A university laboratory follows liquids and pastes as they gel, by sending ultrasound through them under water. It needs a bench-top positioning rig with its own water bath. A sender, a small closed sample and a receiver must lie on one line. Sample and receiver each need five separate movements: along the line, across it, vertical, turning about the vertical and tilting about the line's horizontal normal. The laboratory's workshop will build one for its own use.

Settings must stay put for hours. Samples are changed with the bath full, by one person. The water is fresh, at 15 to 30 °C; splashes are normal.

| Target or limit | Value |
|---|---|
| Yearly volume | 1 |
| Cost, all in | 20,000 euro |
| Bench space, moving parts included | 1200 x 650 mm, 1000 mm high |
| Mass, dry | 100 kg |
| Payload at sample and at receiver | 0.5 kg each |
| Across and vertical | 25 mm each, read to 0.02 mm, pushing with 50 N |
| Turn, at any other setting | ±15°, set to 0.2°, read to 2° |
| Tilt | ±1.5° |
| Sender–sample and sample–receiver distances | each variable by 80 mm |
| Sample volume | 10 ml at most |
| Water to carry | 270 N |
| Hand force while changing samples | 40 N at most |
| Hand resting on the frame, 100 N | sag below 0.1 mm |
| Sender (given) | 2.25 MHz, 19 mm case, SMA, 100 V pulses |
| Receiver (given) | M10 x 0.75 case |
| Instrument leads (given) | two BNC |
| Fixture holes on each positioner | M6, 25 mm grid |

---

## What the brief asks of the structure

Ten movements must hold still above water while their tools work under it. Each tool carries 0.5 kg. I also allow a 5 N touch at the tool. The bath brings 270 N of water, and the frame must take a leaning hand.

## Stages dry, tools wet

| Choice | Taken | Rejected, and why |
|---|---|---|
| Drive | Micrometers and fine screws | Motors: ten axes at about 1,000 euro each take half the budget |
| Frame | Bridge of 95 mm optical rail | 40 mm slotted profile, I about 10 cm⁴: 100 × 885³/(48 × 69,000 × 10⁵) = 0.21 mm sag |
| Stages | On top of the beam | Under it: they would hang in the splash zone |
| Tool carrier | Two yokes, one each side of the beam | One arm: half the sideways stiffness, and a tilt pivot held at one end |
| Sample change | The bath goes down | Lifting the heads out: settings are lost |

The beam is 1000 long on two 500 posts, 885 between centres. Its tube alone (78/71 mm) has I = 5.7 × 10⁵ mm⁴ and sags 0.04 mm under 100 N.

The base is 12 mm steel: 1040 × 500 × 12 × 7.85 × 10⁻⁶ = 49 kg. It stands unbolted. A 20 mm plate would weigh 82 kg and break the mass limit.

## One head, from the beam up

A carriage hooks one rail rib; a loose jaw clamps the opposite one. Above it come the rotary stage, cross stage and lift stage. A crossbar on the lift carries the yokes, which reach 542 mm down to the tilt pivots.

**Turn.** The tool hangs 354 mm below the bearings, which are 27 mm apart. A plain journal with 0.02 mm of play would let it swing 0.02 × 354/27 = 0.26 mm. Two preloaded 6804 ball bearings remove that play. An inner spacer, lapped at fitting, sets the preload. It also backs the upper inner ring while the dial is pressed in, so the press force bypasses the balls.

A clamp ring locks to the dial. Its M6 x 0.5 screw works 27 mm from the axis, so one turn gives 1.06°. Dial ticks at 5° and vernier lines at 4° read to 1°.

**Cross and lift.** Each runs on two 50 mm crossed roller guides and has a 25 mm micrometer. The lift's 29 N acts about 50 mm behind its guides: 1.45 N·m, or 48 N on rollers 30 mm apart, shared by two guides. The lift face has nine M6 holes on the 25 mm grid.

**Tilt.** A clear paddle is the lever. An M4 screw moves its top, 190 mm above the pivot: 0.7/190 rad = 0.21° a turn.

| Axis | Needed | Available |
|---|---|---|
| Travel clamp | 50 N push | Two M5 screws at 3 N·m: 3/(0.2 × 0.005) = 3 kN each. About a quarter reaches the rib; at friction 0.15 that holds 220 N |
| Turn lock | 5 N at 98 + 12.5 mm, with the cross stage at its end: 0.55 N·m | 300 N screw: 300 × 0.15 × 2 × 0.02 = 1.8 N·m |
| Fine turn | The same 0.55 N·m | Screw one way; the other way a spring, 22 N at its weakest × 27 mm = 0.59 N·m. One of 8 N would hold 0.2 N·m and give way to a touch |
| Cross return | Slide follows the micrometer and pushes with 50 N | Two springs, 10 to 23 N |
| Micrometers | 50 N, plus the lift's 29 N | 79 × (0.08 + 0.48) = 44 N·mm, or 5.5 N at the thimble |
| Tilt | 0.5 kg, 30 mm off: 0.15 N·m | Spring at its weakest, about 4 N × 0.19 m = 0.8 N·m |

## Keeping ten movements from colliding

Fixed stops act at the carriages. Two screws in the beam stop the far head and the probe carriage. A removable 85 mm spacer parts the heads. A tail on the near head's jaw meets the probe carriage before the cell reaches the sender.

## A sample between two windows

The cell is a cup and screwed cap of cast acrylic. Its room is 24 mm across and 19.2 long: π × 12² × 19.2 = 8.7 ml. Both windows are 1.8 mm, three half waves at 2.25 MHz, so they pass most of the pulse. It is filled by syringe through one of two top ports. Clear walls show bubbles.

## Lowering a full bath

A bought 550 x 300 x 200 aquarium stands on a bought scissor jack; making either would cost more. Water, tank, board and table come to 350 N against the jack's 400 N. At the sample-change height the arms rise 52 mm over 275 mm, so the screw pushes 350 × 275/52 = 1.9 kN. That is 2.2 N·m, or 27 N at a 90 mm crank through two mitre gearboxes. Ten turns raise the bath 63 mm and cover the cell.

The board carries the tank by its bottom rim; the glass floor hangs 2 mm clear.

## Materials and processes for a single rig

No tooling pays at one a year, so the pieces are cut from stock, and a few are bent or coiled.

| Pieces | Material | Process, and what it asks |
|---|---|---|
| Posts, beam | 6063-T6 rail | Sawn, ends tapped |
| Feet, end caps, carriages, adapters, cross and lift stages, bars, probe arm and flange, cradle, receiver mount | 6061-T6, anodised | Milled; inside corners follow the cutter |
| Yokes | 6061-T6, 10 mm | Routed from plate |
| Rotary base, dial | 6061-T6, anodised | Turned; bearing seats in one chucking |
| Clamp ring | Brass, nickelled | Turned and milled |
| Rods, spacers, fine screws | Stainless 303 | Turned |
| Paddles | Acrylic | Laser-cut, flat |
| Cell cup and cap | Cast acrylic | Turned; windows faced both sides |
| Bushes, probe sleeve | Acetal | Turned |
| Covers, verniers | Stainless 304 | Laser-cut |
| Tank board, corner stops | Polypropylene | Routed; laser-cut |
| Base plate | S235 steel, 12 mm | Laser-cut, drilled and tapped |
| Socket bracket | 5052-H32, bare | Laser-cut, bent once |
| Lock plates | Stainless spring steel 301 | Laser-cut |
| Jack shaft | Stainless 303 hexagon | Sawn |
| Springs | Spring steel; tilt springs stainless 304 | Coiled |

Bought: guides, bearings, micrometers, transducers, aquarium, jack, gearboxes, crank, sockets, seals and fasteners.

## Two cables that must follow

The sender's cable hangs in a loop from a clip under the beam. The receiver's crosses the tank's far rim, with a spare loop on the base plate. Both end at BNC sockets behind the near post, where a bare bracket joins their screens to the base.

## Building and servicing it

1. Posts go on the base, then the beam into its carriages.
2. Each head is built and preloaded on the bench, then hooked on and clamped.
3. Jack, gearboxes, board and tank follow, then the probe carriage.
4. Rear yokes, paddles and front yokes close the heads; tilt bars, springs and cables come last.

To remove the tank, empty it, shut the jack, leave its crank pointing right, raise both lifts, lift it over the front corner stop and slide it out to the front.

## Check against the brief

| Target | Verdict |
|---|---|
| One a year | Met: stock and general machines only |
| 20,000 euro | Not costed; hand drives and the bought aquarium and jack serve it. Purchases and workshop hours must be added up before release |
| 1200 x 650 x 1000 mm | Met: 1040 x 578 x 875, crank swing included |
| 100 kg dry | Met: 82 kg estimated |
| 0.5 kg payload | To be tested. 30 mm off, it puts 0.8 N on the paddle's top and bends the receiver's by about 0.8 × 170³/(3 × 3,000 × 208) = 2.1 mm, or 0.6°; if that creeps, the 5 mm paddles must be thicker |
| 25 mm, 0.02 mm, 50 N | Travel and reading met: ±12.5 mm, 0.01 mm. 50 N met when the micrometer pushes (up to 5.5 N at the thimble); the return has only 10 to 23 N across and 24 N down, a miss. The two cross springs must together pull 50 N at their weakest, and the lift needs a spring that draws it down with at least 50 − 24 = 26 N; whether they fit the stages' 8 mm gaps must be checked, and the thimble forces rise and have to be worked out again |
| Turn ±15° | Met: 26° with the cross stage centred, 19° at its end, about 17° where a yoke can touch a jaw screw |
| Set to 0.2°, read to 2° | Setting to be tested (about a fifth of a screw turn); reading met, 1° |
| Tilt ±1.5° | Met: 6.3 mm at 190 mm is 1.9° |
| Distances, 80 mm | Met: 106 and 121 mm, with the third carriage standing still |
| 10 ml | Met: 8.7 ml |
| 270 N of water | Met by the jack's rating: 350 N in all, 400 N allowed |
| 40 N hand force | Met for filling: 27 N; missed for a set gel, below; fully shut with a full tank it would be 79 N |
| Sag below 0.1 mm | Beam 0.04 mm; joints to be tested |
| Sender, receiver, BNC, M6 grid | Met: 19.1 mm sleeve, M10 x 0.75 nut, two sockets, nine holes at 25 mm on each lift |
| Settings kept for hours | To be tested; the fine turn holds 0.59 N·m where a touch brings 0.55, so each spring must be measured to give at least 0.55/0.027 = 20.4 N |
| Samples changed with the bath full | Filling met: the ports stand 20 mm or more above the water. A set gel must leave by the cap, which dips up to 21 mm into the bath with the lift down. Going 22 mm lower takes 27 × 52/30 = 47 N, a miss: the crank must be longer |
| Fresh water, splashes | The tools are anodised, stainless or plastic. The oiled base plate and the jack's steel screw can rust; their protection must be chosen |

Weak spots I accept:

- The yokes are soft sideways. At 5 N their bending alone is up to 5 × 542³/(3 × 69,000 × 6,667) = 0.58 mm, so readings are taken hands off.
- The receiver's face lies 25 mm from its turning axis. A 15° turn shifts it 6.5 mm, which the cross stage must take back.
- Until its lock is tightened, only weight holds the lift on its micrometer.
- With its cross stage forward, the near head's rear yoke can touch a probe-carriage jaw screw just before it reaches the beam, soonest with its lift down.
- Each sample costs ten crank turns each way, a set gel up to twelve.

## Open points

The model that follows still has the weaker cross springs, none at the lifts, and the 90 mm crank. These points hold up its release:

- Return of cross and lift: 50 N is there one way only. With springs strong enough for the way back, a pushing micrometer carries at least 50 + 50 = 100 N across and 79 + 26 = 105 N at the lift. Whether the heads and their stem screws bear that has to be settled together with the springs.
- Crank: its new length must keep a gel change under 40 N and still clear the tank.
- Cost: purchases and workshop hours are still to be added up.
- Rust: the protection of the base plate and the jack's screw is still to be chosen.

design.py (build123d, millimetres) builds the pieces and their assembly, and ends with product, the parts list, where each made piece names the folder of its shop programs. Its other words: bodies: what moves as one, the first standing still; joins: how the copies of a body hold; joints: a tree, each at 0 in the pose drawn; stops: copies that meet at the end of a range; loops: pins that close a linkage; couples: gears, screws, belts and cables; followers: pushed along until they touch; springs: their two ends; cables: drawn only; order: each copy with the way it comes from, and how far; show: about six seconds of the product at work; along: threaded on before the wire is fixed; carries: the load of its use; yearly: how many are made in a year; spec: the ratings, loads, sizes and flows of such a product; drives: what moves each axis; tools: tool points with their payload; unit: two parts of one bought reducer or screw; tolerances: datums, sizes and fits that matter, by piece. Part 1 of 4:

FILE: design.py
"""Ultrasonic immersion bench: two hand-set five-axis heads and a probe carriage on an X95 bridge, over a tank on a jack."""

import math
from collections import namedtuple

from build123d import *


# ---------------------------------------------------------------- fasteners
PITCH = {2.5: 0.45, 3: 0.5, 4: 0.7, 5: 0.8, 6: 1.0, 8: 1.25}
TAP_DRILL = {2.5: 2.05, 3: 2.5, 4: 3.3, 5: 4.2, 6: 5.0, 8: 6.8}
CLEARANCE = {2.5: 2.9, 3: 3.4, 4: 4.5, 5: 5.5, 6: 6.6, 8: 9.0}
COUNTERBORE = {3: 6.0, 4: 8.0, 5: 9.5, 6: 11.0}
CAP_HEAD = {3: 5.5, 4: 7.0, 5: 8.5, 6: 10.0}
BUTTON_HEAD = {2.5: (4.7, 1.4), 3: (5.7, 1.65), 4: (7.6, 2.2), 8: (14.0, 4.4)}
KEY = {3: 2.5, 4: 3.0, 5: 4.0, 6: 5.0, 8: 6.0}
SMALL_KEY = {2.5: 1.5, 3: 2.0, 4: 2.5, 5: 3.0, 6: 4.0, 8: 5.0}
SINK = 2.24  # ISO 10642 head, in diameters
DRILL_POINT = 140
REAM_STOCK = 0.2
PRESS = 0.03  # holes for dowels are reamed this much under size
LEAD_IN = 0.5
X, Y, Z = Vector(1, 0, 0), Vector(0, 1, 0), Vector(0, 0, 1)

# ---------------------------------------------------------------- bridge
RAIL = 95  # X95 optical rail
RAIL_TUBE, RAIL_RIB, RAIL_ROOT_R, RAIL_TIP_R = 78, 10, 6, 1
RAIL_BORE = 71
RAIL_HOLES = 61  # X95 end pattern, M6
BEAM_L, POST_L, POST_X = 1000, 500, 442.5
BASE_L, BASE_T, BASE_FRONT = 1040, 12, -290
BASE_REAR = 210
FOOT_L, FOOT_W, FOOT_T, FOOT_HOLES = 140, 150, 10, (118, 128)
M6_SEAT, M4_SEAT = 6.5, 4.5
CAP_T, CAP_CORNER_T, CAP_DISC, CAP_RECESS, CAP_R, CAP_SEAT_Z, CAP_DOME_R = 11, 6, 62, 1.5, 3, 2, 360
CARRIAGE_T, CARRIAGE_LIP, CARRIAGE_HALF, CARRIAGE_CHAMFER = 10, 12, 57, 4
SHORT_CARRIAGE, LONG_CARRIAGE = 95, 120
CARRIAGE_REAR, HOOK_RELIEF, HOOK_NOSE = 47, 48.5, 44.5
HOOK_Z = RAIL / 2 + RAIL_RIB / math.sqrt(2)  # the rib's underside is the plane |y| - z = HOOK_Z
JAW_HEEL, JAW_SCREWS, JAW_SCREW_Z = 2, 36, 4.5
POST_Z = BASE_T + FOOT_T
BEAM_BOTTOM = POST_Z + POST_L + CARRIAGE_T
BEAM_TOP = BEAM_BOTTOM + RAIL
HEAD_X = {"near": 155, "far": -76}
PROBE_X = 255
FAR_GAP, PROBE_RETURN = 35, 20  # travel to the two stop screws: at any turn and cross setting the yokes stay 8 from the tank; the probe's cable keeps its bend
HEAD_SPACER, HEAD_SPACER_AF, HEAD_SPACER_STUD = 85, 8, 8  # between the carriages: at any turn and cross setting of both heads their yokes stay 5 apart
PROBE_GAP = 60  # travel from the near head to the probe's carriage: at any setting the cell stays 15 from the transducer
TAIL_W, TAIL_IN, TAIL_TOE, TAIL_END = 24, 50, 96.5, 104  # tail of the near head's jaw, which is that stop
RIB_TIP_Y, CLIP_X, CLIP_W, CLIP_T, CLIP_REACH = 43.5, 365, 9, 1, 8  # middle of a rib's flat; the cable clip under it

# ---------------------------------------------------------------- rotary stage
ADAPTER, ADAPTER_T, ADAPTER_CORNER = 80, 10, 2
PILOT, SPIGOT_H, ROTARY_HOLES = 38, 2, 35  # the adapters' bore, which centres base and dial
BEARING_BORE, BEARING_D, BEARING_W = 20, 32, 7  # 6804, clearance C4
BEARING_INNER, BEARING_OUTER, SPACER_T = 23.8, 28.2, 20
BEARING_SEAT, SPINDLE_SEAT = BEARING_D - 0.02, BEARING_BORE + 0.01  # N7 and k6: all four rings are tight
NOSE_L, LIP_T, LIP_BORE, NOSE_HOLE = 19, 2, 29, 40  # the base's nose takes the lower bearing down into the carriage
SNAP_D, SNAP_BORE, SNAP_T, SNAP_GAP, SNAP_GROOVE = 33, 30, 1.2, 6, 1.3  # snap ring SB 32 and its groove
FIT = 0.05
ROTARY_D, ROTARY_BASE_H, RING_H, ROTARY_H = 78, 16, 12, 42
HUB_D, BOSS_H, RING_GAP, HUB_GAP = 40, 4, 0.4, 0.4
BOSS_D = HUB_D - 0.2  # stays free in the ring when that is locked to the hub
SHOULDER_D, WASHER_D, WASHER_T, END_PLAY = 23, 24, 3, 0.2
SHIM, SHIM_T = (6.1, 12), 0.5  # backs the spindle's washer
SPACER_NOSE, SPACER_GAP = 2, 0.3  # the inner spacer's ends, which touch the inner rings only, and its room in the outer spacer
GROOVE_W, GROOVE_DEEP, BASE_GROOVE_Z, DIAL_GROOVE_Z = 1.5, 0.8, 9.5, 38
RING_GROOVE_W, RING_GROOVE_DEEP, RING_GROOVE_Z = 0.9, 0.4, 3.5
TICKS, TICK_D, TICK_DEEP, TICK_L, LONG_TICK_L, LONG_EVERY = 72, 1.5, 0.15, 3, 5.5, 6  # ticks as wide as the smallest end mill leaves them
RING_TURN, LOCK_ANGLE = -20, -45
VERNIER_ANGLE, VERNIER_SEAT, RING_FLAT = 270 + RING_TURN, 38.5, 37  # the ring's flat lets it swing behind the vernier
VERNIER_W, VERNIER_T, VERNIER_FOOT, VERNIER_GAP, VERNIER_SCREWS, VERNIER_SCREW_Z = 14, 1, 3.5, 0.4, 6.5, 7
VERNIER_STEP, LINE_W, LINE_DEEP = 4, 0.2, 0.3  # lines 4 degrees apart read the dial's 5 degree ticks to one degree
STAGE_TURN = {"near": 180, "far": 0}
TANGENT_R, TANGENT_Z, TANGENT_PITCH, TANGENT_FACE, TANGENT_SPOT = 27, 6, 0.5, 22, 8
TANGENT_PIN, TANGENT_PIN_L, TANGENT_PIN_UP, FINE_TURN = 4, 16, 8.5, 5
TANGENT_TRAVEL = round(TANGENT_R * math.sin(math.radians(FINE_TURN)), 2)
PIN_POCKET = (TANGENT_PIN + 2 * TANGENT_TRAVEL, 8, 10)
PLUNGER_BORE, PLUNGER_END, PLUNGER_L, PLUNGER_NOSE, PLUNGER_CUP = 5.5, 21, 12, 3, 4.2
TANGENT_TIP_D, TANGENT_TIP_L, TANGENT_SHANK, TANGENT_KNOB_D = 5, 5, 35, 12
LOCK_Z, LOCK_SHANK, LOCK_THREAD, LOCK_KNOB_D, KNOB_L = 7, 23, 10, 14, 10
DIAL_Z = ROTARY_BASE_H + RING_H + RING_GAP
BEARING_BOTTOM = LIP_T - NOSE_L
BEARING_TOP = BEARING_BOTTOM + 2 * BEARING_W + SPACER_T

# ---------------------------------------------------------------- cross and lift stages
TRAVEL = 12.5  # each way from the middle
GUIDE_L, GUIDE_H, GUIDE_W, GUIDE_RAIL = 50, 8, 18, 8.3  # size 3 crossed roller guide
GUIDE_HOLES, GUIDE_EDGE, GUIDE_SEAT, GUIDE_AT = 25, 3.5, 3.1, 23
ROLLER, ROLLERS, ROLLER_PITCH, CAGE_T = 3, 7, 5, 0.8
END_SCREW_D, END_SCREW_H = 7, 2  # heads of the screws in both ends of each rail, which keep the cage in
GUIDE_IN, GUIDE_OUT = GUIDE_AT - GUIDE_W / 2, GUIDE_AT + GUIDE_W / 2
INNER_HOLES = (2 * (GUIDE_IN + GUIDE_EDGE), GUIDE_HOLES)
OUTER_HOLES = (2 * (GUIDE_OUT - GUIDE_EDGE), GUIDE_HOLES)
SHOULDER_W, SHOULDER_H, RELIEF, PRELOAD_GAP = 3, 4, 0.5, 0.3
GUIDE_UNDER = 0.3  # a guide may be this much under its width
RAIL_FLOAT = 2 * GUIDE_UNDER  # the preloaded rail closes up for both guides, and has this much play each way at its screws
NECKED_HEAD, NECKED_D = COUNTERBORE[3] - 2 * RAIL_FLOAT, TAP_DRILL[4] - 2 * RAIL_FLOAT  # M3 screw of the lift's preloaded rail
NECKED_HEAD_H, NECKED_L, NECKED_THREAD, NECKED_SLOT_W, NECKED_SLOT_DEEP = 3, 10, 4.8, 1.5, 1
PIN_D, ANVIL_D, PIN_L, LIFT_ANVIL_L, SPRING_AT, SPRING_SPAN = 3, 5, 12, 16, 7, 60
NECK_D, NECK_W, NECK_AT, PIN_PRESS = 2, 1.5, 3.5, 0.04  # spring pin: its neck, from the free end, and its oversize
STEM_D, STEM_L, SPINDLE_D, SPINDLE_OUT, MICROMETER_PITCH = 9.5, 10, 6.35, 26, 0.5  # micrometer head with a 9.5 mm stem
SLEEVE_D, SLEEVE_L, THIMBLE_D, THIMBLE_FROM, THIMBLE_TO, KNURL_L = 12, 38, 16, 24, 63, 18
CROSS_W, CROSS_L, CROSS_H, CROSS_SEAT = 80, 90, 20, 6
CROSS_AXIS = CROSS_SEAT + GUIDE_H / 2
POST_W, POST_H = 24, 19
POST_Y = CROSS_L / 2 + TRAVEL
CROSS_ANVIL = POST_Y + STEM_L - SPINDLE_OUT - ANVIL_D / 2
CROSS_PINS = CROSS_ANVIL - TRAVEL - ANVIL_D
BUTTON_SEAT = 2.5
LOCK_PLATE, LOCK_PLATE_T, LOCK_SCREWS, LOCK_SCREW_Z = (60, 14), 0.5, 40, 2.8
LOCK_SHIM_D, LOCK_SHIM = (3.1, 6), 0.3  # holds the lock plate this far off the slide; picked once the guides are preloaded
LOCK_WASHER = 0.25  # on the thumb screw, one each side of the plate; the inner one is picked to leave 0.02 to 0.07 of play
CROSS_KNOB_D, CROSS_KNOB_L, TALL_KNOB_L = 12, 2.5, 10  # the tall one is pinched from both sides, under the column's overhang
COVER_W, COVER_T, COVER_SCREWS, COVER_SCREW_Z = 62, 1, 52, 17
LOCK_SIDE = {"near": -1, "far": 1}
COLUMN_W, COLUMN_FOOT, COLUMN_RIB, COLUMN_LIP, COLUMN_HOLES = 80, 6, 7, 3, (72, 50)
COLUMN_BACK, LIFT_SEAT, POCKET_R = 46, 58, 6.5
COLUMN_RIB_LINE = [(44, 70.5), (41, 43), (36, 20), (28, 15), (-20, COLUMN_FOOT)]
LIFT_W, LIFT_FACE, LIFT_BOTTOM, LIFT_H, LIFT_TOP = 96, 74, 3, 80, 106
LIFT_MID, LIFT_LEDGE = LIFT_BOTTOM + LIFT_H / 2, LIFT_BOTTOM + LIFT_H
LIFT_AXIS = LIFT_SEAT + GUIDE_H / 2
PLATFORM_FROM, PLATFORM_TO, PLATFORM_T, CHEEK_IN = -36, 45, 9, COLUMN_W / 2 + RELIEF
CHEEK_LINE = [(PLATFORM_FROM, 100), (28, 86), (40, 72), (50, 43), (LIFT_SEAT + RELIEF, LIFT_BOTTOM)]
CHEEK_R, WINDOW_R, BLEND_R = 10.5, 5.5, 15  # inside corners a little rounder than their cutters
GRID, GRID_M4 = 25, (34, 63)  # M6 breadboard grid
SPARE_SCREWS = {"near": [(1, 1), (-1, -1)], "far": [(1, 1), (1, -1)]}
BAR_FROM, BAR_TO, BAR_SCREW_X, BAR_SCREWS = 51, 71, 64, 72
STOP_BAR, STOP_SCREWS, STOP_CORNER_R = (14, 90, 8), 76, 3
COLUMN_H = LIFT_LEDGE - TRAVEL
LIFT_ANVIL = LIFT_LEDGE + STEM_L - SPINDLE_OUT - ANVIL_D / 2
RAIL_ACCESS = 6.5  # the rail screws and their key pass through the column
RAIL_HOLE_FLOOR = 1  # metal left between the rail screws' holes and the lift's face
LIFT_LOCK = (53, 54)

# ---------------------------------------------------------------- yokes and paddles
YOKE_X, YOKE_OUT, YOKE_T, YOKE_W, STEM_W = 12, 98, 10, 120, 40
YOKE_NECK, YOKE_NECK_R, YOKE_CORNER_R, YOKE_SHOULDER, YOKE_WAIST = 16, 40, 5, 238, 315
WINDOW_TOP, WINDOW_L, WINDOW_W = 54, 200, 80
YOKE_SCREWS, YOKE_MARK, CLEAT_DOWN, TILT_DOWN, PIVOT_DOWN = 20, 282, 332, 352, 542
YOKE_REBATE = 1
YOKE_IN = YOKE_OUT - YOKE_T
CROSSBAR_T, CROSSBAR_HOLES, CROSSBAR_DISC = 10, (24, 50), 66
TILT_BAR_T, TILT_BAR_H, TILT_BAR_SCREWS, TILT_BAR_WAIST, TILT_BAR_SPAN = 8, 18, 9, 13, 156
CLEAT_L, CLEAT_T, CLEAT_ABOVE = 36, 8, 6  # passes under the probe's carriage at full lift
BUSH_D, BUSH_L, BUSH_FLANGE, BUSH_FLANGE_T, JOURNAL_D = 8, 6.5, 11, 1, 6
ROD_END, STUD_L = YOKE_IN - BUSH_FLANGE_T - 0.1, 8  # the end play is set by the tilt bar's clearance holes
ROD_SLOT = 1.5  # for a screwdriver
TILT_ARM, TILT = PIVOT_DOWN - TILT_DOWN, 2
PADDLE_X, PADDLE_T, PADDLE_W = 1, 5, 20
RECEIVER_TOP = (28, 9.5)  # a paddle's height above its screw, and its corners' radius
CELL_TOP = (17, 2)  # passes under the probe flange at full lift
TILT_SCREW_L, TILT_KNOB_D, TILT_KNOB_L = 50, 11, 7
TILT_STROKE = PITCH[4] * int(TILT_ARM * math.tan(math.radians(TILT)) / PITCH[4])
CELL_RING, CELL_D, CELL_SCREWS, CELL_BLEND, CELL_ROD_D = 68, 44, 59, 10, 10
EAR, EAR_TO, TROUGH_R, TROUGH_WALL, TROUGH_BACK = 12, 51, 31, 4, -18
CRADLE_PLAY = 0.3  # round the cup and the paddle's rim
CELL_WASHER, CELL_WASHER_T = (3.2, 7), 0.5
CUP_LIP, CUP_LIP_T, CUP_FACE, CUP_SAG, CUP_WINDOW = 47, 1, 41, 3, 26
PANE_T = 1.8  # both sound windows: three half waves of acrylic at 2.25 MHz
CUP_L, CUP_COLLAR, CUP_FLAT, CUP_BORE, CELL_THREAD, CELL_PITCH = 24, 14.5, 20.5, 24, 36, 1
PORTS, PORT_Z, PLUG_L = 8, -10, 6  # filling hole and vent
ORING_D, ORING_CORD, ORING_DEEP, ORING_GROOVE = 27, 1.5, 1.15, (27.5, 31.7)  # the ring is stretched 2% onto the groove's inner wall
CELL_CAP_D, CELL_CAP_THREAD, CELL_CAP_RIM, CELL_CAP_CONE = 42, 8, 6, (28, 36)
FLUTES, FLUTE_D, FLUTE_DEEP, FLUTE_L = 16, 5, 1, 10
RECEIVER_RING, RECEIVER_BLEND, RECEIVER_SCREWS = 36, 30, 25
RECEIVER_ROD_D = 8
MOUNT_HALF, MOUNT_EAR, MOUNT_H, MOUNT_BACK, MOUNT_T = 31, 20, 16, -5, 3
MOUNT_LOBE, MOUNT_SHOULDER, MOUNT_MARKS = [(17, MOUNT_H / 2), (5, 17)], [(26, 14), (9, 14), (5, 17)], (46, 10.5)
RECEIVER_D, RECEIVER_HEAD = 10, 16

# ---------------------------------------------------------------- probe
FLANGE_L, FLANGE_W, FLANGE_T, FLANGE_OFF, FLANGE_GROOVE = 80, 100, 8, 3, 1
ARM_X, ARM_T, ARM_W, ARM_TOP_W, ARM_SHOULDER, ARM_R, ARM_SCREWS = 6, 12, 40, 72, 8, 8, 44
PROBE_D, PROBE_SEAT, PROBE_NOSE = 19, 25, 3  # 3/4 inch immersion case
PROBE_BODY_D, PROBE_BODY_L, PROBE_SLEEVE_T, SMA_L = 33, 10, 2, 14
FERRULE_D, FERRULE_L, BOOT_L, BOOT_WALL, COAX_D = 4.8, 3, 28, 0.8, 2.8

# ---------------------------------------------------------------- tank and jack
TANK_AT = (95, 19)
TANK_L, TANK_W, TANK_H, TANK_GLASS = 550, 300, 200, 4
RIM_H, RIM_T, RIM_LIP, RIM_R, SEAM, FLOOR_SEAM = 21, 2, 8, 4, 5, 4
LEDGE_W, LEDGE_T, LEDGE_DOWN, LEDGE_SIDE, LEDGE_END, LEDGE_GAP = 1.5, 2, 8, 284, 100, 28
BOARD_FAR, BOARD_INSET = 25, 3  # how far the board ends inside the tank's rim: at the far end, and on the three sides where it carries the rim
BOARD_T, BOARD_SCREWS = 8, (100, 160)
CORNER_LEG, CORNER_W, CORNER_T, CORNER_PLAY, CORNER_SCREW = 30, 15, 4, 0.5, 21  # the three stops that place the tank
JACK_L, JACK_W, JACK_H, JACK_WALL, JACK_SKIRT = 314, 270, 80, 3, 35
JACK_BASE_L, JACK_BASE_W, JACK_BASE_H, JACK_FEET = 374, 256, 25, (352, 200)  # the table shuts over the base
JACK_ARM, JACK_ARM_H, JACK_ARM_T, JACK_PIN, JACK_PIVOT, JACK_INSET = 280, 16, 8, 10, 12, 14
JACK_NUT_L, JACK_NUT_Z, JACK_THRUST, JACK_BOSS, JACK_AXIS = 32, (-12, 8.5), 12, 8, 16  # the screw lies in the base
JACK_LIFT, JACK_DROP, JACK_SCREW_D, JACK_PITCH = 100, 34, 12, 2  # up and down from where it stands
GEARBOX, GEARBOX_H, GEARBOX_HOLES, GEARBOX_GAP, GEARBOX_BOSS = 40, 2 * JACK_AXIS, 32, 2, 24
MITRE_FROM, MITRE_TO, MITRE_HUB, HEXAGON, HEXAGON_IN = 7, 13, 16, 8, 11  # a mitre wheel, from its apex; the hexagon in its socket
CRANK_R, CRANK_HUB, CRANK_H, CRANK_ARM, CRANK_SQUARE, GRIP_D, GRIP_L = 90, 22, 12, (14, 8), 10, 20, 80
JACK_RISE = JACK_H - JACK_PIVOT - JACK_AXIS
JACK_SHUT, JACK_SPAN, JACK_OPEN = (math.sqrt(JACK_ARM**2 - (JACK_RISE + lift) ** 2) for lift in (-JACK_DROP, 0, JACK_LIFT))
JACK_LEFT = JACK_INSET - JACK_L / 2
GEARBOX_X = JACK_BASE_L / 2 + GEARBOX_GAP + GEARBOX / 2  # from the jack's middle
CRANK_Y = BASE_FRONT + GEARBOX_GAP + GEARBOX / 2 - TANK_AT[1]  # at the base plate's front edge, where the grip passes the tank by 35 and its corner stop by 25
BRACKET_AT, BRACKET_W, BRACKET_H, BRACKET_FOOT, BRACKET_T, BRACKET_R = (445, 150), 70, 45, 28, 2, 2
BRACKET_SCREWS, BRACKET_SCREW_Y, SOCKET_PITCH, SOCKET_Z, SOCKET_HOLE, SOCKET_FLAT = 44, 18, 32, 29, 13, 5.7  # D-hole of a BNC bulkhead jack, 1/2-28

# ---------------------------------------------------------------- heights above the beam, and the sound axis
ROTARY_Z = CARRIAGE_T + ADAPTER_T
CROSS_Z = ROTARY_Z + ROTARY_H + ADAPTER_T
LIFT_Z = CROSS_Z + CROSS_H
YOKE_Z = LIFT_Z + LIFT_TOP + CROSSBAR_T
SOUND_Z = BEAM_TOP + YOKE_Z - PIVOT_DOWN
ARM_TOP = BEAM_BOTTOM - CARRIAGE_T - FLANGE_T + FLANGE_GROOVE - SOUND_Z
BOARD_Z = BASE_T + JACK_H
TANK_Z = BOARD_Z + BOARD_T

# ---------------------------------------------------------------- springs: wire, outer diameter, coils, free length, fitted length
Coil = namedtuple("Coil", "wire outer coils free fitted")
STAGE_SPRING = Coil(0.6, 5.5, 44, 36, SPRING_SPAN - PIN_D)  # drawn between its pins; its loops go round their necks, 62 apart inside
STAGE_SPRING_TENSION = 1.5  # newtons, wound in
PLUNGER_SPRING = Coil(0.7, 4, 15, 23.2, PLUNGER_END - TANGENT_PIN / 2 - PLUNGER_NOSE)  # working coils, with a closed one more at each end; 22 to 43 N over the fine turn
TILT_SPRING = Coil(0.7, 7, 12, 33, STEM_W / 2 + PADDLE_X)


# ================================================================ holes
Holes = namedtuple("Holes", "kind size at into depth blind seat pitch", defaults=[False, 0, None])


def drilled(d, at, into, depth):
    return Holes("drilled", d, at, into, depth)


def flat_bottomed(d, at, into, depth):
    return Holes("flat", d, at, into, depth, True)


def reamed(d, at, into, depth, blind=False):
    return Holes("reamed", d, at, into, depth, blind)


def tapped(m, at, into, depth, blind=False):
    return Holes("tapped", m, at, into, depth, blind, pitch=PITCH[m])


def counterbored(m, at, into, depth, seat):
    return Holes("counterbored", m, at, into, depth, seat=seat)


def countersunk(m, at, into, depth):
    return Holes("countersunk", m, at, into, depth)


def pilot(h):
    """Diameter and full depth of the first drill of a hole."""
    if h.kind == "tapped":
        return TAP_DRILL[h.size], h.depth + 2 * h.pitch * h.blind
    if h.kind == "reamed":
        return round(h.size - REAM_STOCK, 1), h.depth + 0.8 * h.blind
    return CLEARANCE[h.size] if h.kind.startswith("counter") else h.size, h.depth


def cut_holes(holes):
    """Cuts a list of holes into the part that is being built."""
    foot = dict(align=(Align.CENTER, Align.CENTER, Align.MIN), mode=Mode.SUBTRACT)
    for h in holes:
        d, depth = pilot(h)
        mouths = [Plane(origin=p, z_dir=h.into) for p in h.at]
        with Locations(*mouths):
            Cylinder(d / 2, depth, **foot)
            if h.kind in ("tapped", "reamed"):
                Cylinder(h.size / 2, h.depth, **foot)
            if h.kind == "counterbored":
                Cylinder(COUNTERBORE[h.size] / 2, h.seat, **foot)
            if h.kind == "countersunk":
                Cone(SINK * h.size / 2, d / 2, (SINK * h.size - d) / 2, **foot)
        if h.blind and h.kind != "flat":
            with Locations(*[m.offset(depth) for m in mouths]):
                Cone(d / 2, 0, d / 2 / math.tan(math.radians(DRILL_POINT / 2)), **foot)


def corners(a, b=None):
    """The four corners of a centred rectangle or square."""
    return [(i * a / 2, j * (b or a) / 2) for i in (-1, 1) for j in (-1, 1)]


def pair(a):
    return (-a / 2, a / 2)


def polar(r, angle):
    return (r * math.cos(math.radians(angle)), r * math.sin(math.radians(angle)))


def block(x, y, z, mode=Mode.ADD):
    """A box between two limits on each axis, in the part that is being built."""
    with Locations((sum(x) / 2, sum(y) / 2, sum(z) / 2)):
        Box(abs(x[1] - x[0]), abs(y[1] - y[0]), abs(z[1] - z[0]), mode=mode)


def turned(points, mode=Mode.ADD):
    """Revolves a closed (radius, z) outline about Z, in the part that is being built."""
    with BuildSketch(Plane.XZ, mode=Mode.PRIVATE) as half:
        Polygon(*points, align=None)
    revolve(half.sketch, Axis.Z, mode=mode)


# ================================================================ bridge
FEET = [(s * POST_X + x, y) for s in (-1, 1) for x, y in corners(*FOOT_HOLES)]
BRACKET_FEET = [(x, -BRACKET_SCREW_Y) for x in pair(BRACKET_SCREWS)]
BASE_PLATE_HOLES = [
    tapped(8, [(x, y, BASE_T) for x, y in FEET], -Z, BASE_T),
    tapped(4, [(BRACKET_AT[0] + x, BRACKET_AT[1] + y, BASE_T) for x, y in BRACKET_FEET], -Z, BASE_T),
    tapped(6, [(TANK_AT[0] + x, TANK_AT[1] + y, BASE_T) for x, y in corners(*JACK_FEET)], -Z, BASE_T),
    tapped(4, [(TANK_AT[0] + GEARBOX_X + x, TANK_AT[1] + at + y, BASE_T) for at in (0, CRANK_Y) for x, y in corners(GEARBOX_HOLES)], -Z, BASE_T),
]


def make_base_plate():
    with BuildPart() as p:
        with BuildSketch():
            with Locations((0, (BASE_FRONT + BASE_REAR) / 2)):
                RectangleRounded(BASE_L, BASE_REAR - BASE_FRONT, 4)
        extrude(amount=BASE_T)
        cut_holes(BASE_PLATE_HOLES)
    return p.part


FOOT_PLATE_HOLES = [
    drilled(CLEARANCE[8], [(x, y, 0) for x, y in corners(*FOOT_HOLES)], Z, FOOT_T),
    counterbored(6, [(x, y, 0) for x, y in corners(RAIL_HOLES)], Z, FOOT_T, M6_SEAT),
]


def make_foot():
    with BuildPart() as p:
        with BuildSketch():
            RectangleRounded(FOOT_L, FOOT_W, 2)
        extrude(amount=FOOT_T)
        cut_holes(FOOT_PLATE_HOLES)
    return p.part


def rail_section():
    """X95: a tube with four diagonal ribs, whose tips are the corners of the 95 square."""
    with BuildSketch() as s:
        Circle(RAIL_TUBE / 2)
        for angle in (45, -45):
            Rectangle(2 * RAIL, RAIL_RIB, rotation=angle)
        Rectangle(RAIL, RAIL, mode=Mode.INTERSECT)
        fillet([v for v in s.vertices() if abs(math.hypot(v.X, v.Y) - RAIL_TUBE / 2) < 0.01 and min(abs(v.X), abs(v.Y)) > 1], RAIL_ROOT_R)
        fillet([v for v in s.vertices() if min(abs(v.X), abs(v.Y)) > RAIL / 2 - 0.01], RAIL_TIP_R)
        Circle(RAIL_BORE / 2, mode=Mode.SUBTRACT)
    return s.sketch


def rail_holes(length):
    return [tapped(6, [(x, y, z) for x, y in corners(RAIL_HOLES)], way, 16, blind=True) for z, way in ((0, Z), (length, -Z))]


def rail(length, holes):
    with BuildPart() as p:
        extrude(rail_section(), amount=length)
        cut_holes(holes)
    return p.part


FAR_STOP_X = HEAD_X["far"] - LONG_CARRIAGE / 2 - FAR_GAP - CAP_HEAD[4] / 2
PROBE_STOP_X = PROBE_X + SHORT_CARRIAGE / 2 + PROBE_RETURN + CAP_HEAD[4] / 2
POST_HOLES = rail_holes(POST_L)
BEAM_HOLES = [
    *rail_holes(BEAM_L),
    tapped(4, [(RIB_TIP_Y, RAIL / 2, BEAM_L / 2 + FAR_STOP_X)], -Y, 6.1, blind=True),
    tapped(4, [(RIB_TIP_Y, -RAIL / 2, BEAM_L / 2 + x) for x in (PROBE_STOP_X, CLIP_X)], Y, 6.1, blind=True),
]


def make_post():
    return rail(POST_L, POST_HOLES)


def make_beam():
    return rail(BEAM_L, BEAM_HOLES)


CAP_SCREWS = [(s * RAIL_HOLES / 2, -s * RAIL_HOLES / 2) for s in (-1, 1)]
END_CAP_HOLES = [counterbored(6, [(x, y, CAP_T) for x, y in CAP_SCREWS], -Z, CAP_T, CAP_T - CAP_SEAT_Z)]


def make_end_cap():
    disc, rim = CAP_DISC / 2, RAIL / math.sqrt(2)
    with BuildPart() as p:
        with BuildSketch():
            RectangleRounded(RAIL, RAIL, CAP_R)
        extrude(amount=CAP_T)
        with BuildSketch(Plane.XZ):
            with BuildLine():
                Polyline((disc, CAP_T), (disc, CAP_T - CAP_RECESS), (0, CAP_T - CAP_RECESS), (0, -1), (rim, -1), (rim, CAP_CORNER_T))
                RadiusArc((disc, CAP_T), (rim, CAP_CORNER_T), CAP_DOME_R)
            make_face()
        revolve(axis=Axis.Z, mode=Mode.INTERSECT)
        cut_holes(END_CAP_HOLES)
    return p.part


def hook(side):
    """(y, z) outline of the hook that grips an X95 rib, from its root round its nose to the outer face."""
    line = [(HOOK_RELIEF, HOOK_RELIEF - HOOK_Z), (HOOK_NOSE, HOOK_NOSE - HOOK_Z), (HOOK_NOSE, -CARRIAGE_LIP),
            (CARRIAGE_HALF - CARRIAGE_CHAMFER, -CARRIAGE_LIP), (CARRIAGE_HALF, CARRIAGE_CHAMFER - CARRIAGE_LIP), (CARRIAGE_HALF, CARRIAGE_T)]
    return [(side * y, z) for y, z in line]


JAW_SCREW_AT = [(x, JAW_SCREW_Z) for x in pair(JAW_SCREWS)]
CARRIAGE_HOLES = [
    counterbored(6, [(x, y, 0) for x, y in corners(RAIL_HOLES)], Z, CARRIAGE_T, M6_SEAT),
    tapped(5, [(x, CARRIAGE_REAR, z) for x, z in JAW_SCREW_AT], -Y, 12, blind=True),
]


LONG_CARRIAGE_HOLES = [
    tapped(5, [(-LONG_CARRIAGE / 2, 0, CARRIAGE_T / 2)], X, HEAD_SPACER_STUD + 2, blind=True),  # for the spacer
    drilled(NOSE_HOLE, [(0, 0, 0)], Z, CARRIAGE_T),
]


def carriage(length, holes=()):
    with BuildPart() as p:
        with BuildSketch(Plane.YZ):
            Polygon((CARRIAGE_REAR, CARRIAGE_T), (CARRIAGE_REAR, 0), (-HOOK_RELIEF, 0), *hook(-1), align=None)
        extrude(amount=length / 2, both=True)
        cut_holes([*CARRIAGE_HOLES, *holes])
    return p.part


def make_short_carriage():
    return carriage(SHORT_CARRIAGE)


def make_long_carriage():
    return carriage(LONG_CARRIAGE, LONG_CARRIAGE_HOLES)


JAW_HEEL_LINE = [(CARRIAGE_REAR, CARRIAGE_T), (CARRIAGE_REAR, CARRIAGE_T - JAW_HEEL), (HOOK_RELIEF, CARRIAGE_T - JAW_HEEL)]
JAW_HOLES = [drilled(CLEARANCE[5], [(x, CARRIAGE_HALF, z) for x, z in JAW_SCREW_AT], -Y, CARRIAGE_HALF - CARRIAGE_REAR)]


def make_jaw():
    with BuildPart() as p:
        with BuildSketch(Plane.YZ):
            Polygon(*JAW_HEEL_LINE, *hook(1), align=None)
        extrude(amount=SHORT_CARRIAGE / 2, both=True)
        cut_holes(JAW_HOLES)
    return p.part


TAIL_X = PROBE_X - SHORT_CARRIAGE / 2 - PROBE_GAP - HEAD_X["near"]


def make_stop_jaw():
    """The near head's jaw. Its tail hangs behind the beam, inside the yokes' swing, and its toe meets the end of the probe's carriage."""
    tail = [(TAIL_IN, -CARRIAGE_LIP), (TAIL_IN, -TAIL_TOE), (HOOK_NOSE, -TAIL_TOE), (HOOK_NOSE, -TAIL_END), (CARRIAGE_HALF, -TAIL_END)]
    with BuildPart() as p:
        with BuildSketch(Plane.YZ):
            Polygon(*JAW_HEEL_LINE, *hook(1)[:3], *tail, (CARRIAGE_HALF, CARRIAGE_T), align=None)
        extrude(amount=SHORT_CARRIAGE / 2, both=True)
        with BuildSketch(Plane.XZ):
            with Locations((TAIL_X, -CARRIAGE_LIP)):
                RectangleRounded(SHORT_CARRIAGE, 2 * TAIL_END, POCKET_R, align=(Align.MIN, Align.MAX))
            with Locations((TAIL_X - TAIL_W, -CARRIAGE_LIP)):
                RectangleRounded(SHORT_CARRIAGE, 2 * TAIL_END, POCKET_R, align=(Align.MAX, Align.MAX))
        extrude(amount=-CARRIAGE_HALF, mode=Mode.SUBTRACT)
        cut_holes(JAW_HOLES)
    return p.part


# ================================================================ rotary stage
ADAPTER_HOLES = [
    counterbored(4, [(x, y, 0) for x, y in corners(ROTARY_HOLES)], Z, ADAPTER_T, M4_SEAT),
    tapped(6, [(x, y, 0) for x, y in corners(RAIL_HOLES)], Z, ADAPTER_T),
]


def make_adapter():
    with BuildPart() as p:
        with BuildSketch() as outline:
            Rectangle(ADAPTER, ADAPTER)
            chamfer(outline.vertices(), ADAPTER_CORNER)
        extrude(amount=ADAPTER_T)
        Hole(PILOT / 2)
        chamfer(p.edges().filter_by(GeomType.CIRCLE).sort_by(Axis.Z)[-1], LEAD_IN)
        cut_holes(ADAPTER_HOLES)
    return p.part


def rim_groove(z, width=GROOVE_W, deep=GROOVE_DEEP):
    r = ROTARY_D / 2
    return [(r, z), (r - deep, z), (r - deep, z + width), (r, z + width)]


VERNIER_PLANE = Plane(origin=polar(VERNIER_SEAT, VERNIER_ANGLE), x_dir=polar(1, VERNIER_ANGLE + 90), z_dir=polar(1, VERNIER_ANGLE))
VERNIER_SCREW_AT = [(x, VERNIER_SCREW_Z) for x in pair(VERNIER_SCREWS)]
TANGENT_PIN_AT = polar(TANGENT_R, 90 + RING_TURN)
ROTARY_BASE_HOLES = [
    tapped(4, [(x, y, 0) for x, y in corners(ROTARY_HOLES)], Z, 8, blind=True),
    reamed(TANGENT_PIN - PRESS, [(*TANGENT_PIN_AT, 0)], Z, ROTARY_BASE_H),
    tapped(3, [VERNIER_PLANE.from_local_coords(at) for at in VERNIER_SCREW_AT], -VERNIER_PLANE.z_dir, 6, blind=True),
]


SPIGOT_D, BOSS_TOP, SNAP_Z = PILOT - FIT, ROTARY_BASE_H + BOSS_H, BEARING_TOP + END_PLAY
BASE_NOSE = [(SPIGOT_D / 2 - LEAD_IN, -NOSE_L), (SPIGOT_D / 2, LEAD_IN - NOSE_L), (SPIGOT_D / 2, 0)]
BASE_BOSS = [(BOSS_D / 2 - LEAD_IN, BOSS_TOP), (BOSS_D / 2, BOSS_TOP - LEAD_IN), (BOSS_D / 2, ROTARY_BASE_H), (ROTARY_D / 2, ROTARY_BASE_H)]
BASE_MOUTH = [(BEARING_SEAT / 2 + LEAD_IN, BOSS_TOP), (BEARING_SEAT / 2, BOSS_TOP - LEAD_IN)]
BASE_LIP = [(BEARING_SEAT / 2, BEARING_BOTTOM), (LIP_BORE / 2, BEARING_BOTTOM), (LIP_BORE / 2, -NOSE_L)]


def make_rotary_base():
    seat, snap = BEARING_SEAT / 2, SNAP_D / 2
    groove = [(seat, SNAP_Z + SNAP_GROOVE), (snap, SNAP_Z + SNAP_GROOVE), (snap, SNAP_Z), (seat, SNAP_Z)]
    with BuildPart() as p:
        turned([*BASE_NOSE, (ROTARY_D / 2, 0), *rim_groove(BASE_GROOVE_Z), *BASE_BOSS[::-1], *BASE_MOUTH, *groove, *BASE_LIP])
        with BuildSketch(VERNIER_PLANE):  # seat of the vernier
            with Locations((0, VERNIER_FOOT)):
                Rectangle(VERNIER_W, ROTARY_BASE_H, align=(Align.CENTER, Align.MIN))
        extrude(amount=VERNIER_T, mode=Mode.SUBTRACT)
        cut_holes(ROTARY_BASE_HOLES)
    return p.part


VERNIER_TOP = DIAL_Z - VERNIER_GAP
VERNIER_LINES = [(ROTARY_D / 2 * math.sin(math.radians(i * VERNIER_STEP)), TICK_L if i else LONG_TICK_L) for i in range(-2, 3)]


def make_vernier():
    """Stands on the fixed base and reaches past the clamp ring to the dial, so that it reads coarse and fine turn together."""
    with BuildPart() as p:
        with BuildSketch():
            with Locations((0, VERNIER_FOOT)):
                RectangleRounded(VERNIER_W, VERNIER_TOP - VERNIER_FOOT, 1, align=(Align.CENTER, Align.MIN))
            with Locations(*VERNIER_SCREW_AT):
                Circle(CLEARANCE[3] / 2, mode=Mode.SUBTRACT)
        extrude(amount=VERNIER_T)
        for x, length in VERNIER_LINES:
            block([x + side for side in pair(LINE_W)], (VERNIER_TOP - length, VERNIER_TOP), (VERNIER_T - LINE_DEEP, VERNIER_T), Mode.SUBTRACT)
    return p.part


LOCK_WAY = Vector(*polar(1, LOCK_ANGLE))
LOCK_MOUTH = LOCK_WAY * (ROTARY_D / 2) + Z * LOCK_Z
RING_LOCK_HOLES = [
    drilled(CLEARANCE[5], [LOCK_MOUTH], -LOCK_WAY, (ROTARY_D - HUB_D) / 2 - LOCK_THREAD),
    tapped(5, [LOCK_WAY * (HUB_D / 2 + LOCK_THREAD) + Z * LOCK_Z], -LOCK_WAY, LOCK_THREAD + 0.5),
]
RING_TANGENT_HOLES = [
    flat_bottomed(TANGENT_SPOT, [(ROTARY_D / 2, TANGENT_R, TANGENT_Z)], -X, ROTARY_D / 2 - TANGENT_FACE),
    flat_bottomed(PLUNGER_BORE, [(TANGENT_FACE, TANGENT_R, TANGENT_Z)], -X, TANGENT_FACE + PLUNGER_END),
]
TICK_R = ROTARY_D / 2 + TICK_D / 2 - TICK_DEEP


def make_clamp_ring():
    bore = HUB_D / 2
    with BuildPart() as p:
        turned([(bore, 0), (ROTARY_D / 2, 0), *rim_groove(RING_GROOVE_Z, RING_GROOVE_W, RING_GROOVE_DEEP), (ROTARY_D / 2, RING_H),
                (bore + LEAD_IN, RING_H), (bore, RING_H - LEAD_IN)])
        with BuildSketch():
            with Locations((0, TANGENT_R)):
                RectangleRounded(*PIN_POCKET[:2], 2.2)
        extrude(amount=PIN_POCKET[2], mode=Mode.SUBTRACT)
        cut_holes(RING_LOCK_HOLES + RING_TANGENT_HOLES)
        with BuildSketch(Plane.YZ):  # M6 x 0.5 for the tangent screw
            with Locations((TANGENT_R, TANGENT_Z)):
                Circle(3)
        extrude(amount=TANGENT_FACE, mode=Mode.SUBTRACT)
        block(pair(ROTARY_D), (-ROTARY_D / 2, -RING_FLAT), (0, RING_H), Mode.SUBTRACT)
    return p.part


DIAL_HOLES = [tapped(4, [(x, y, ROTARY_H) for x, y in corners(ROTARY_HOLES)], -Z, 8, blind=True)]
SPINDLE_END, HUB_Z, DIAL_TOP = BEARING_BOTTOM + SHIM_T, BOSS_TOP + HUB_GAP, ROTARY_H + SPIGOT_H
SPINDLE_HOLE = tapped(6, [(0, 0, SPINDLE_END)], Z, 15, blind=True)
DIAL_HUB = (HUB_D - FIT) / 2
DIAL_SPINDLE = [(SPINDLE_SEAT / 2 - LEAD_IN, SPINDLE_END), (SPINDLE_SEAT / 2, SPINDLE_END + LEAD_IN), (SPINDLE_SEAT / 2, BEARING_TOP), (SHOULDER_D / 2, BEARING_TOP),
                (SHOULDER_D / 2, HUB_Z), (DIAL_HUB - LEAD_IN, HUB_Z), (DIAL_HUB, HUB_Z + LEAD_IN), (DIAL_HUB, DIAL_Z), (ROTARY_D / 2, DIAL_Z)]
DIAL_SPIGOT = [(SPIGOT_D / 2 - LEAD_IN, DIAL_TOP), (SPIGOT_D / 2, DIAL_TOP - LEAD_IN), (SPIGOT_D / 2, ROTARY_H)]


def make_dial():
    with BuildPart() as p:
        turned([(0, SPINDLE_END), *DIAL_SPINDLE, *rim_groove(DIAL_GROOVE_Z), (ROTARY_D / 2, ROTARY_H), *DIAL_SPIGOT[::-1], (0, DIAL_TOP)])
        for count, length in ((TICKS, TICK_L), (TICKS // LONG_EVERY, LONG_TICK_L)):
            with BuildSketch(Plane.XY.offset(DIAL_Z)):
                with PolarLocations(TICK_R, count, VERNIER_ANGLE):
                    Circle(TICK_D / 2)
            extrude(amount=length, mode=Mode.SUBTRACT)
        cut_holes(DIAL_HOLES + [SPINDLE_HOLE])
    return p.part


# The bearings stand back to back, 27 apart. No ring has a sliding fit, so they are bought with C4 clearance, which leaves them end play once fitted.
# The inner spacer is lapped to suit them, so that the inner rings meet it 0.03 past the point where the end play is gone, about 150 N.
# 5 N at the tool then tips it by 0.02 in the bearings. The screw clamps washer and shims to the spindle's end; the shims are picked 0.01 under
# their gap, so that the washer holds inner rings and spacer against the spindle's shoulder.
def make_spindle_washer():
    with BuildPart() as p:
        with BuildSketch():
            Circle(WASHER_D / 2)
            Circle(CLEARANCE[6] / 2, mode=Mode.SUBTRACT)
        extrude(amount=WASHER_T)
    return p.part


OUTER_SPACER = (BEARING_OUTER, BEARING_D - 2 * FIT)


def make_outer_spacer():
    return ring(*OUTER_SPACER, SPACER_T)


INNER_SPACER = (BEARING_BORE + 2 * FIT, BEARING_OUTER - 2 * SPACER_GAP)
SPACER_MOUTH = [(INNER_SPACER[0] / 2 + LEAD_IN, 0), (INNER_SPACER[0] / 2, LEAD_IN)]
SPACER_END = [(SHOULDER_D / 2, 0), (SHOULDER_D / 2, SPACER_NOSE), (INNER_SPACER[1] / 2 - LEAD_IN, SPACER_NOSE), (INNER_SPACER[1] / 2, SPACER_NOSE + LEAD_IN)]


def make_inner_spacer():
    """Backs the upper inner ring on the lower one while the dial is pressed in. Until then the outer spacer keeps it in line. Both ends are alike."""
    with BuildPart() as p:
        turned([*SPACER_MOUTH[::-1], *SPACER_END, (INNER_SPACER[1] / 2, SPACER_T / 2), (INNER_SPACER[0] / 2, SPACER_T / 2)])
        mirror(about=Plane.XY.offset(SPACER_T / 2))
    return p.part


THREAD_RELIEF = 2


def knob_screw(m, tip_d, tip_l, shank, knob_d):
    """(radius, z) outline of a knurled screw, from its tip at z = 0."""
    r, neck = knob_d / 2, tip_d / 2
    return [(0, 0), (neck - 0.3, 0), (neck, 0.3), (neck, tip_l), (m / 2, tip_l + m / 2 - neck), (m / 2, shank - THREAD_RELIEF), (neck, shank - THREAD_RELIEF),
            (neck, shank), (r - LEAD_IN, shank), (r, shank + LEAD_IN), (r, shank + KNOB_L - LEAD_IN), (r - LEAD_IN, shank + KNOB_L), (0, shank + KNOB_L)]


TANGENT_SCREW = (6, TANGENT_TIP_D, TANGENT_TIP_L, TANGENT_SHANK, TANGENT_KNOB_D)
LOCK_KNOB = (5, 4, 1.5, LOCK_SHANK, LOCK_KNOB_D)


def make_tangent_screw():
    with BuildPart() as p:
        turned(knob_screw(*TANGENT_SCREW))
    return p.part


def make_lock_knob():
    with BuildPart() as p:
        turned(knob_screw(*LOCK_KNOB))
    return p.part


PLUNGER_D = PLUNGER_BORE - 0.1


def make_plunger():
    r = PLUNGER_D / 2
    with BuildPart() as p:
        turned([(0, 0), (r, 0), (r, PLUNGER_L - 0.2), (r - 0.2, PLUNGER_L), (PLUNGER_CUP / 2, PLUNGER_L), (PLUNGER_CUP / 2, PLUNGER_NOSE), (0, PLUNGER_NOSE)])
    return p.part


# ================================================================ cross stage
CROSS_FLANGE = CROSS_SEAT - 0.4
CROSS_BASE_PINS = [(x, CROSS_PINS) for x in (-SPRING_AT, SPRING_AT)]
CROSS_SLIDE_PINS = [(x, CROSS_PINS - SPRING_SPAN) for x in (-SPRING_AT, SPRING_AT)]
CROSS_BASE_HOLES = [
    countersunk(6, [(x, y, CROSS_FLANGE) for x, y in corners(RAIL_HOLES)], -Z, CROSS_FLANGE),
    tapped(3, [(x, y, CROSS_SEAT) for x, y in corners(*INNER_HOLES)], -Z, CROSS_SEAT),
    reamed(PIN_D, [(x, y, CROSS_SEAT) for x, y in CROSS_BASE_PINS], -Z, CROSS_SEAT),
    reamed(ANVIL_D - PRESS, [(0, CROSS_PINS, CROSS_SEAT)], -Z, CROSS_SEAT),  # for the stop pin
    reamed(STEM_D, [(0, POST_Y + STEM_L, CROSS_AXIS)], -Y, STEM_L + 1, blind=True),
    tapped(3, [(-POST_W / 2, POST_Y + STEM_L / 2, CROSS_AXIS)], X, (POST_W - STEM_D) / 2 + 0.5),
    *[tapped(3, [(s * CROSS_W / 2, y, LOCK_SCREW_Z) for y in pair(LOCK_SCREWS)], -s * X, 6, blind=True) for s in (-1, 1)],
]

def make_cross_base():
    with BuildPart() as p:
        with BuildSketch() as outline:
            Rectangle(CROSS_W, CROSS_L)
            Rectangle(POST_W, POST_Y + STEM_L, align=(Align.CENTER, Align.MIN))
            fillet([v for v in outline.vertices() if abs(v.X) == POST_W / 2 and v.Y == CROSS_L / 2], POCKET_R)
        extrude(amount=CROSS_SEAT)
        for s in (-1, 1):
            block((s * GUIDE_AT, s * CROSS_W / 2), pair(CROSS_L), (CROSS_FLANGE, CROSS_SEAT), Mode.SUBTRACT)
            block((s * (GUIDE_IN - SHOULDER_W), s * GUIDE_IN), pair(GUIDE_L), (CROSS_SEAT, CROSS_SEAT + SHOULDER_H))
        block(pair(POST_W), (POST_Y, POST_Y + STEM_L), (CROSS_SEAT, POST_H))
        cut_holes(CROSS_BASE_HOLES)
    return p.part


SKIRT_Z, SLIDE_SEAT = CROSS_SEAT + RELIEF, CROSS_SEAT + GUIDE_H
SKIRT_T = CROSS_W / 2 - GUIDE_OUT
COVER_SCREW_AT = [(x, COVER_SCREW_Z) for x in pair(COVER_SCREWS)]
CROSS_PRELOAD_AT = [(x, y, CROSS_H) for x, y in corners(*OUTER_HOLES) if x < 0]
CROSS_PRELOAD_HOLES = [
    drilled(4 + 2 * RAIL_FLOAT, CROSS_PRELOAD_AT, -Z, CROSS_H - SLIDE_SEAT),
    flat_bottomed(round(BUTTON_HEAD[4][0] + 2 * RAIL_FLOAT, 1), CROSS_PRELOAD_AT, -Z, BUTTON_SEAT),
]
CROSS_SLIDE_HOLES = [
    counterbored(4, [(x, y, CROSS_H) for x, y in corners(*OUTER_HOLES) if x > 0], -Z, CROSS_H - SLIDE_SEAT, BUTTON_SEAT),
    tapped(4, [(x, y, CROSS_H) for x, y in corners(*COLUMN_HOLES)], -Z, CROSS_H - SKIRT_Z),
    reamed(PIN_D, [(x, y, CROSS_H) for x, y in CROSS_SLIDE_PINS], -Z, CROSS_H - SLIDE_SEAT),
    reamed(ANVIL_D - PRESS, [(0, CROSS_ANVIL, CROSS_H)], -Z, CROSS_H - SLIDE_SEAT),
    tapped(3, [(-CROSS_W / 2, y, CROSS_AXIS) for y in (0, *pair(GUIDE_HOLES))], X, SKIRT_T),
    tapped(3, [(CROSS_W / 2, 0, CROSS_AXIS)], -X, SKIRT_T),
    tapped(3, [(x, -CROSS_L / 2, z) for x, z in COVER_SCREW_AT], Y, 6, blind=True),
]


def make_cross_slide():
    with BuildPart() as p:
        block(pair(CROSS_W), pair(CROSS_L), (SKIRT_Z, CROSS_H))
        block((-GUIDE_OUT - PRELOAD_GAP, GUIDE_OUT), pair(CROSS_L), (SKIRT_Z, SLIDE_SEAT), Mode.SUBTRACT)
        block(pair(2 * GUIDE_AT), pair(CROSS_L), (SLIDE_SEAT, SLIDE_SEAT + RELIEF), Mode.SUBTRACT)
        cut_holes(CROSS_SLIDE_HOLES + CROSS_PRELOAD_HOLES)
    return p.part


def make_guide_cover():
    with BuildPart() as p:
        with BuildSketch():
            with Locations((0, SKIRT_Z)):
                RectangleRounded(COVER_W, CROSS_H - SKIRT_Z, 1, align=(Align.CENTER, Align.MIN))
            with Locations(*COVER_SCREW_AT):
                Circle(CLEARANCE[3] / 2, mode=Mode.SUBTRACT)
        extrude(amount=COVER_T)
    return p.part


SPRING_PIN_R, (NECK_FROM, NECK_TO) = (PIN_D + PIN_PRESS) / 2, [NECK_AT + z for z in pair(NECK_W)]


def make_spring_pin():
    """Its free end is at z = 0; the spring's loop lies in the neck."""
    r, neck = SPRING_PIN_R, NECK_D / 2
    with BuildPart() as p:
        turned([(0, 0), (r, 0), (r, NECK_FROM), (neck, NECK_FROM), (neck, NECK_TO), (r, NECK_TO), (r, PIN_L - 0.3), (r - 0.3, PIN_L), (0, PIN_L)])
    return p.part


def make_lock_plate():
    with BuildPart() as p:
        with BuildSketch():
            with Locations((0, LOCK_PLATE[1] / 2)):
                RectangleRounded(*LOCK_PLATE, 1)
            with Locations((0, CROSS_AXIS)):
                SlotCenterToCenter(2 * TRAVEL + 1, CLEARANCE[3], mode=Mode.SUBTRACT)
            with Locations(*[(x, LOCK_SCREW_Z) for x in pair(LOCK_SCREWS)]):
                Circle(CLEARANCE[3] / 2, mode=Mode.SUBTRACT)
        extrude(amount=LOCK_PLATE_T)
    return p.part


# ================================================================ lift stage
# The weight of slide and yokes, 24 N (29 N with the payload), keeps the micrometer on its anvil.
# The rail screws are left just snug, the two set screws take out the play, and the rail screws are then tightened through the column.
COLUMN_T = LIFT_SEAT - COLUMN_BACK
LIFT_COLUMN_HOLES = [
    drilled(CLEARANCE[4], [(x, y, 0) for x, y in corners(*COLUMN_HOLES)], Z, COLUMN_FOOT),
    drilled(CLEARANCE[4], [(LIFT_SEAT, y, LIFT_MID + z) for y, z in corners(*INNER_HOLES)], -X, COLUMN_T),
    drilled(RAIL_ACCESS, [(LIFT_SEAT, y, LIFT_MID + z) for y, z in corners(*OUTER_HOLES)], -X, COLUMN_T + POCKET_R),
    reamed(ANVIL_D - PRESS, [(LIFT_SEAT, 0, LIFT_ANVIL)], -X, COLUMN_T),
]


def make_lift_column():
    half = CROSS_W / 2
    with BuildPart() as p:
        with BuildSketch(Plane.XZ) as side:
            Polygon((-half, 0), (half, 0), (half, -COLUMN_LIP), (LIFT_SEAT, -COLUMN_LIP), (LIFT_SEAT, COLUMN_H), *COLUMN_RIB_LINE, (-half, COLUMN_FOOT), align=None)
            fillet([v for v in side.vertices() if (round(v.X, 1), round(v.Y, 1)) in COLUMN_RIB_LINE[1:]], BLEND_R)
        extrude(amount=COLUMN_W / 2, both=True)
        with BuildSketch(Plane.XY.offset(COLUMN_FOOT)):
            with Locations((COLUMN_BACK, 0)):
                RectangleRounded(2 * CROSS_W, COLUMN_W - 2 * COLUMN_RIB, POCKET_R, align=(Align.MAX, Align.CENTER))
        extrude(amount=COLUMN_H, mode=Mode.SUBTRACT)
        for s in (-1, 1):
            block((LIFT_SEAT - RELIEF, LIFT_SEAT), (s * GUIDE_AT, s * COLUMN_W / 2), (-COLUMN_LIP, COLUMN_H), Mode.SUBTRACT)
            block((LIFT_SEAT, LIFT_SEAT + SHOULDER_H), (s * (GUIDE_IN - SHOULDER_W), s * GUIDE_IN), (LIFT_BOTTOM + TRAVEL, COLUMN_H))
        cut_holes(LIFT_COLUMN_HOLES)
    return p.part


LIFT_INNER, LIFT_BACK = LIFT_SEAT + GUIDE_H, LIFT_SEAT + RELIEF
LIFT_PLATE_T = LIFT_FACE - LIFT_INNER
PLATFORM_Z = LIFT_TOP - PLATFORM_T
CROSSBAR_AT = [(YOKE_X + x, y) for x, y in corners(*CROSSBAR_HOLES)]
BAR_AT = [(BAR_SCREW_X, y) for y in pair(BAR_SCREWS)]
STOP_AT = [(LIFT_BACK + STOP_BAR[0] / 2, y) for y in pair(STOP_SCREWS)]
PRELOAD_Z = [LIFT_MID + z for z in pair(GUIDE_HOLES)]
LIFT_RAIL_AT = [(LIFT_INNER, y, LIFT_MID + z) for y, z in corners(*OUTER_HOLES)]
LIFT_SLIDE_HOLES = [
    tapped(6, [(LIFT_FACE, i * GRID, LIFT_MID + j * GRID) for i in (-1, 0, 1) for j in (-1, 0, 1)], -X, LIFT_PLATE_T),
    tapped(4, [(LIFT_FACE, y, LIFT_MID + z) for y, z in corners(GRID_M4[0])], -X, LIFT_PLATE_T),
    tapped(4, [(LIFT_FACE, s * GRID_M4[1] / 2, LIFT_MID - s * GRID_M4[1] / 2) for s in (-1, 1)], -X, 4, blind=True),
    tapped(3, LIFT_RAIL_AT, X, 6),  # in the flat-bottomed holes below
    drilled(CLEARANCE[5], [(x, y, LIFT_TOP) for x, y in CROSSBAR_AT], -Z, PLATFORM_T),
    tapped(4, [(x, y, LIFT_LEDGE) for x, y in BAR_AT], -Z, 7.5, blind=True),
    tapped(3, [(x, y, LIFT_BOTTOM) for x, y in STOP_AT], Z, 8, blind=True),
    drilled(CLEARANCE[3], [(LIFT_AXIS, LIFT_W / 2, z) for z in PRELOAD_Z], -Y, LIFT_W / 2 - GUIDE_OUT - SKIRT_T),
    tapped(3, [(LIFT_AXIS, GUIDE_OUT + SKIRT_T, z) for z in PRELOAD_Z], -Y, SKIRT_T),
    tapped(4, [(LIFT_LOCK[0], LIFT_W / 2, LIFT_LOCK[1])], -Y, LIFT_W / 2 - CHEEK_IN),
    flat_bottomed(TAP_DRILL[3], LIFT_RAIL_AT, X, LIFT_PLATE_T - RAIL_HOLE_FLOOR),
]
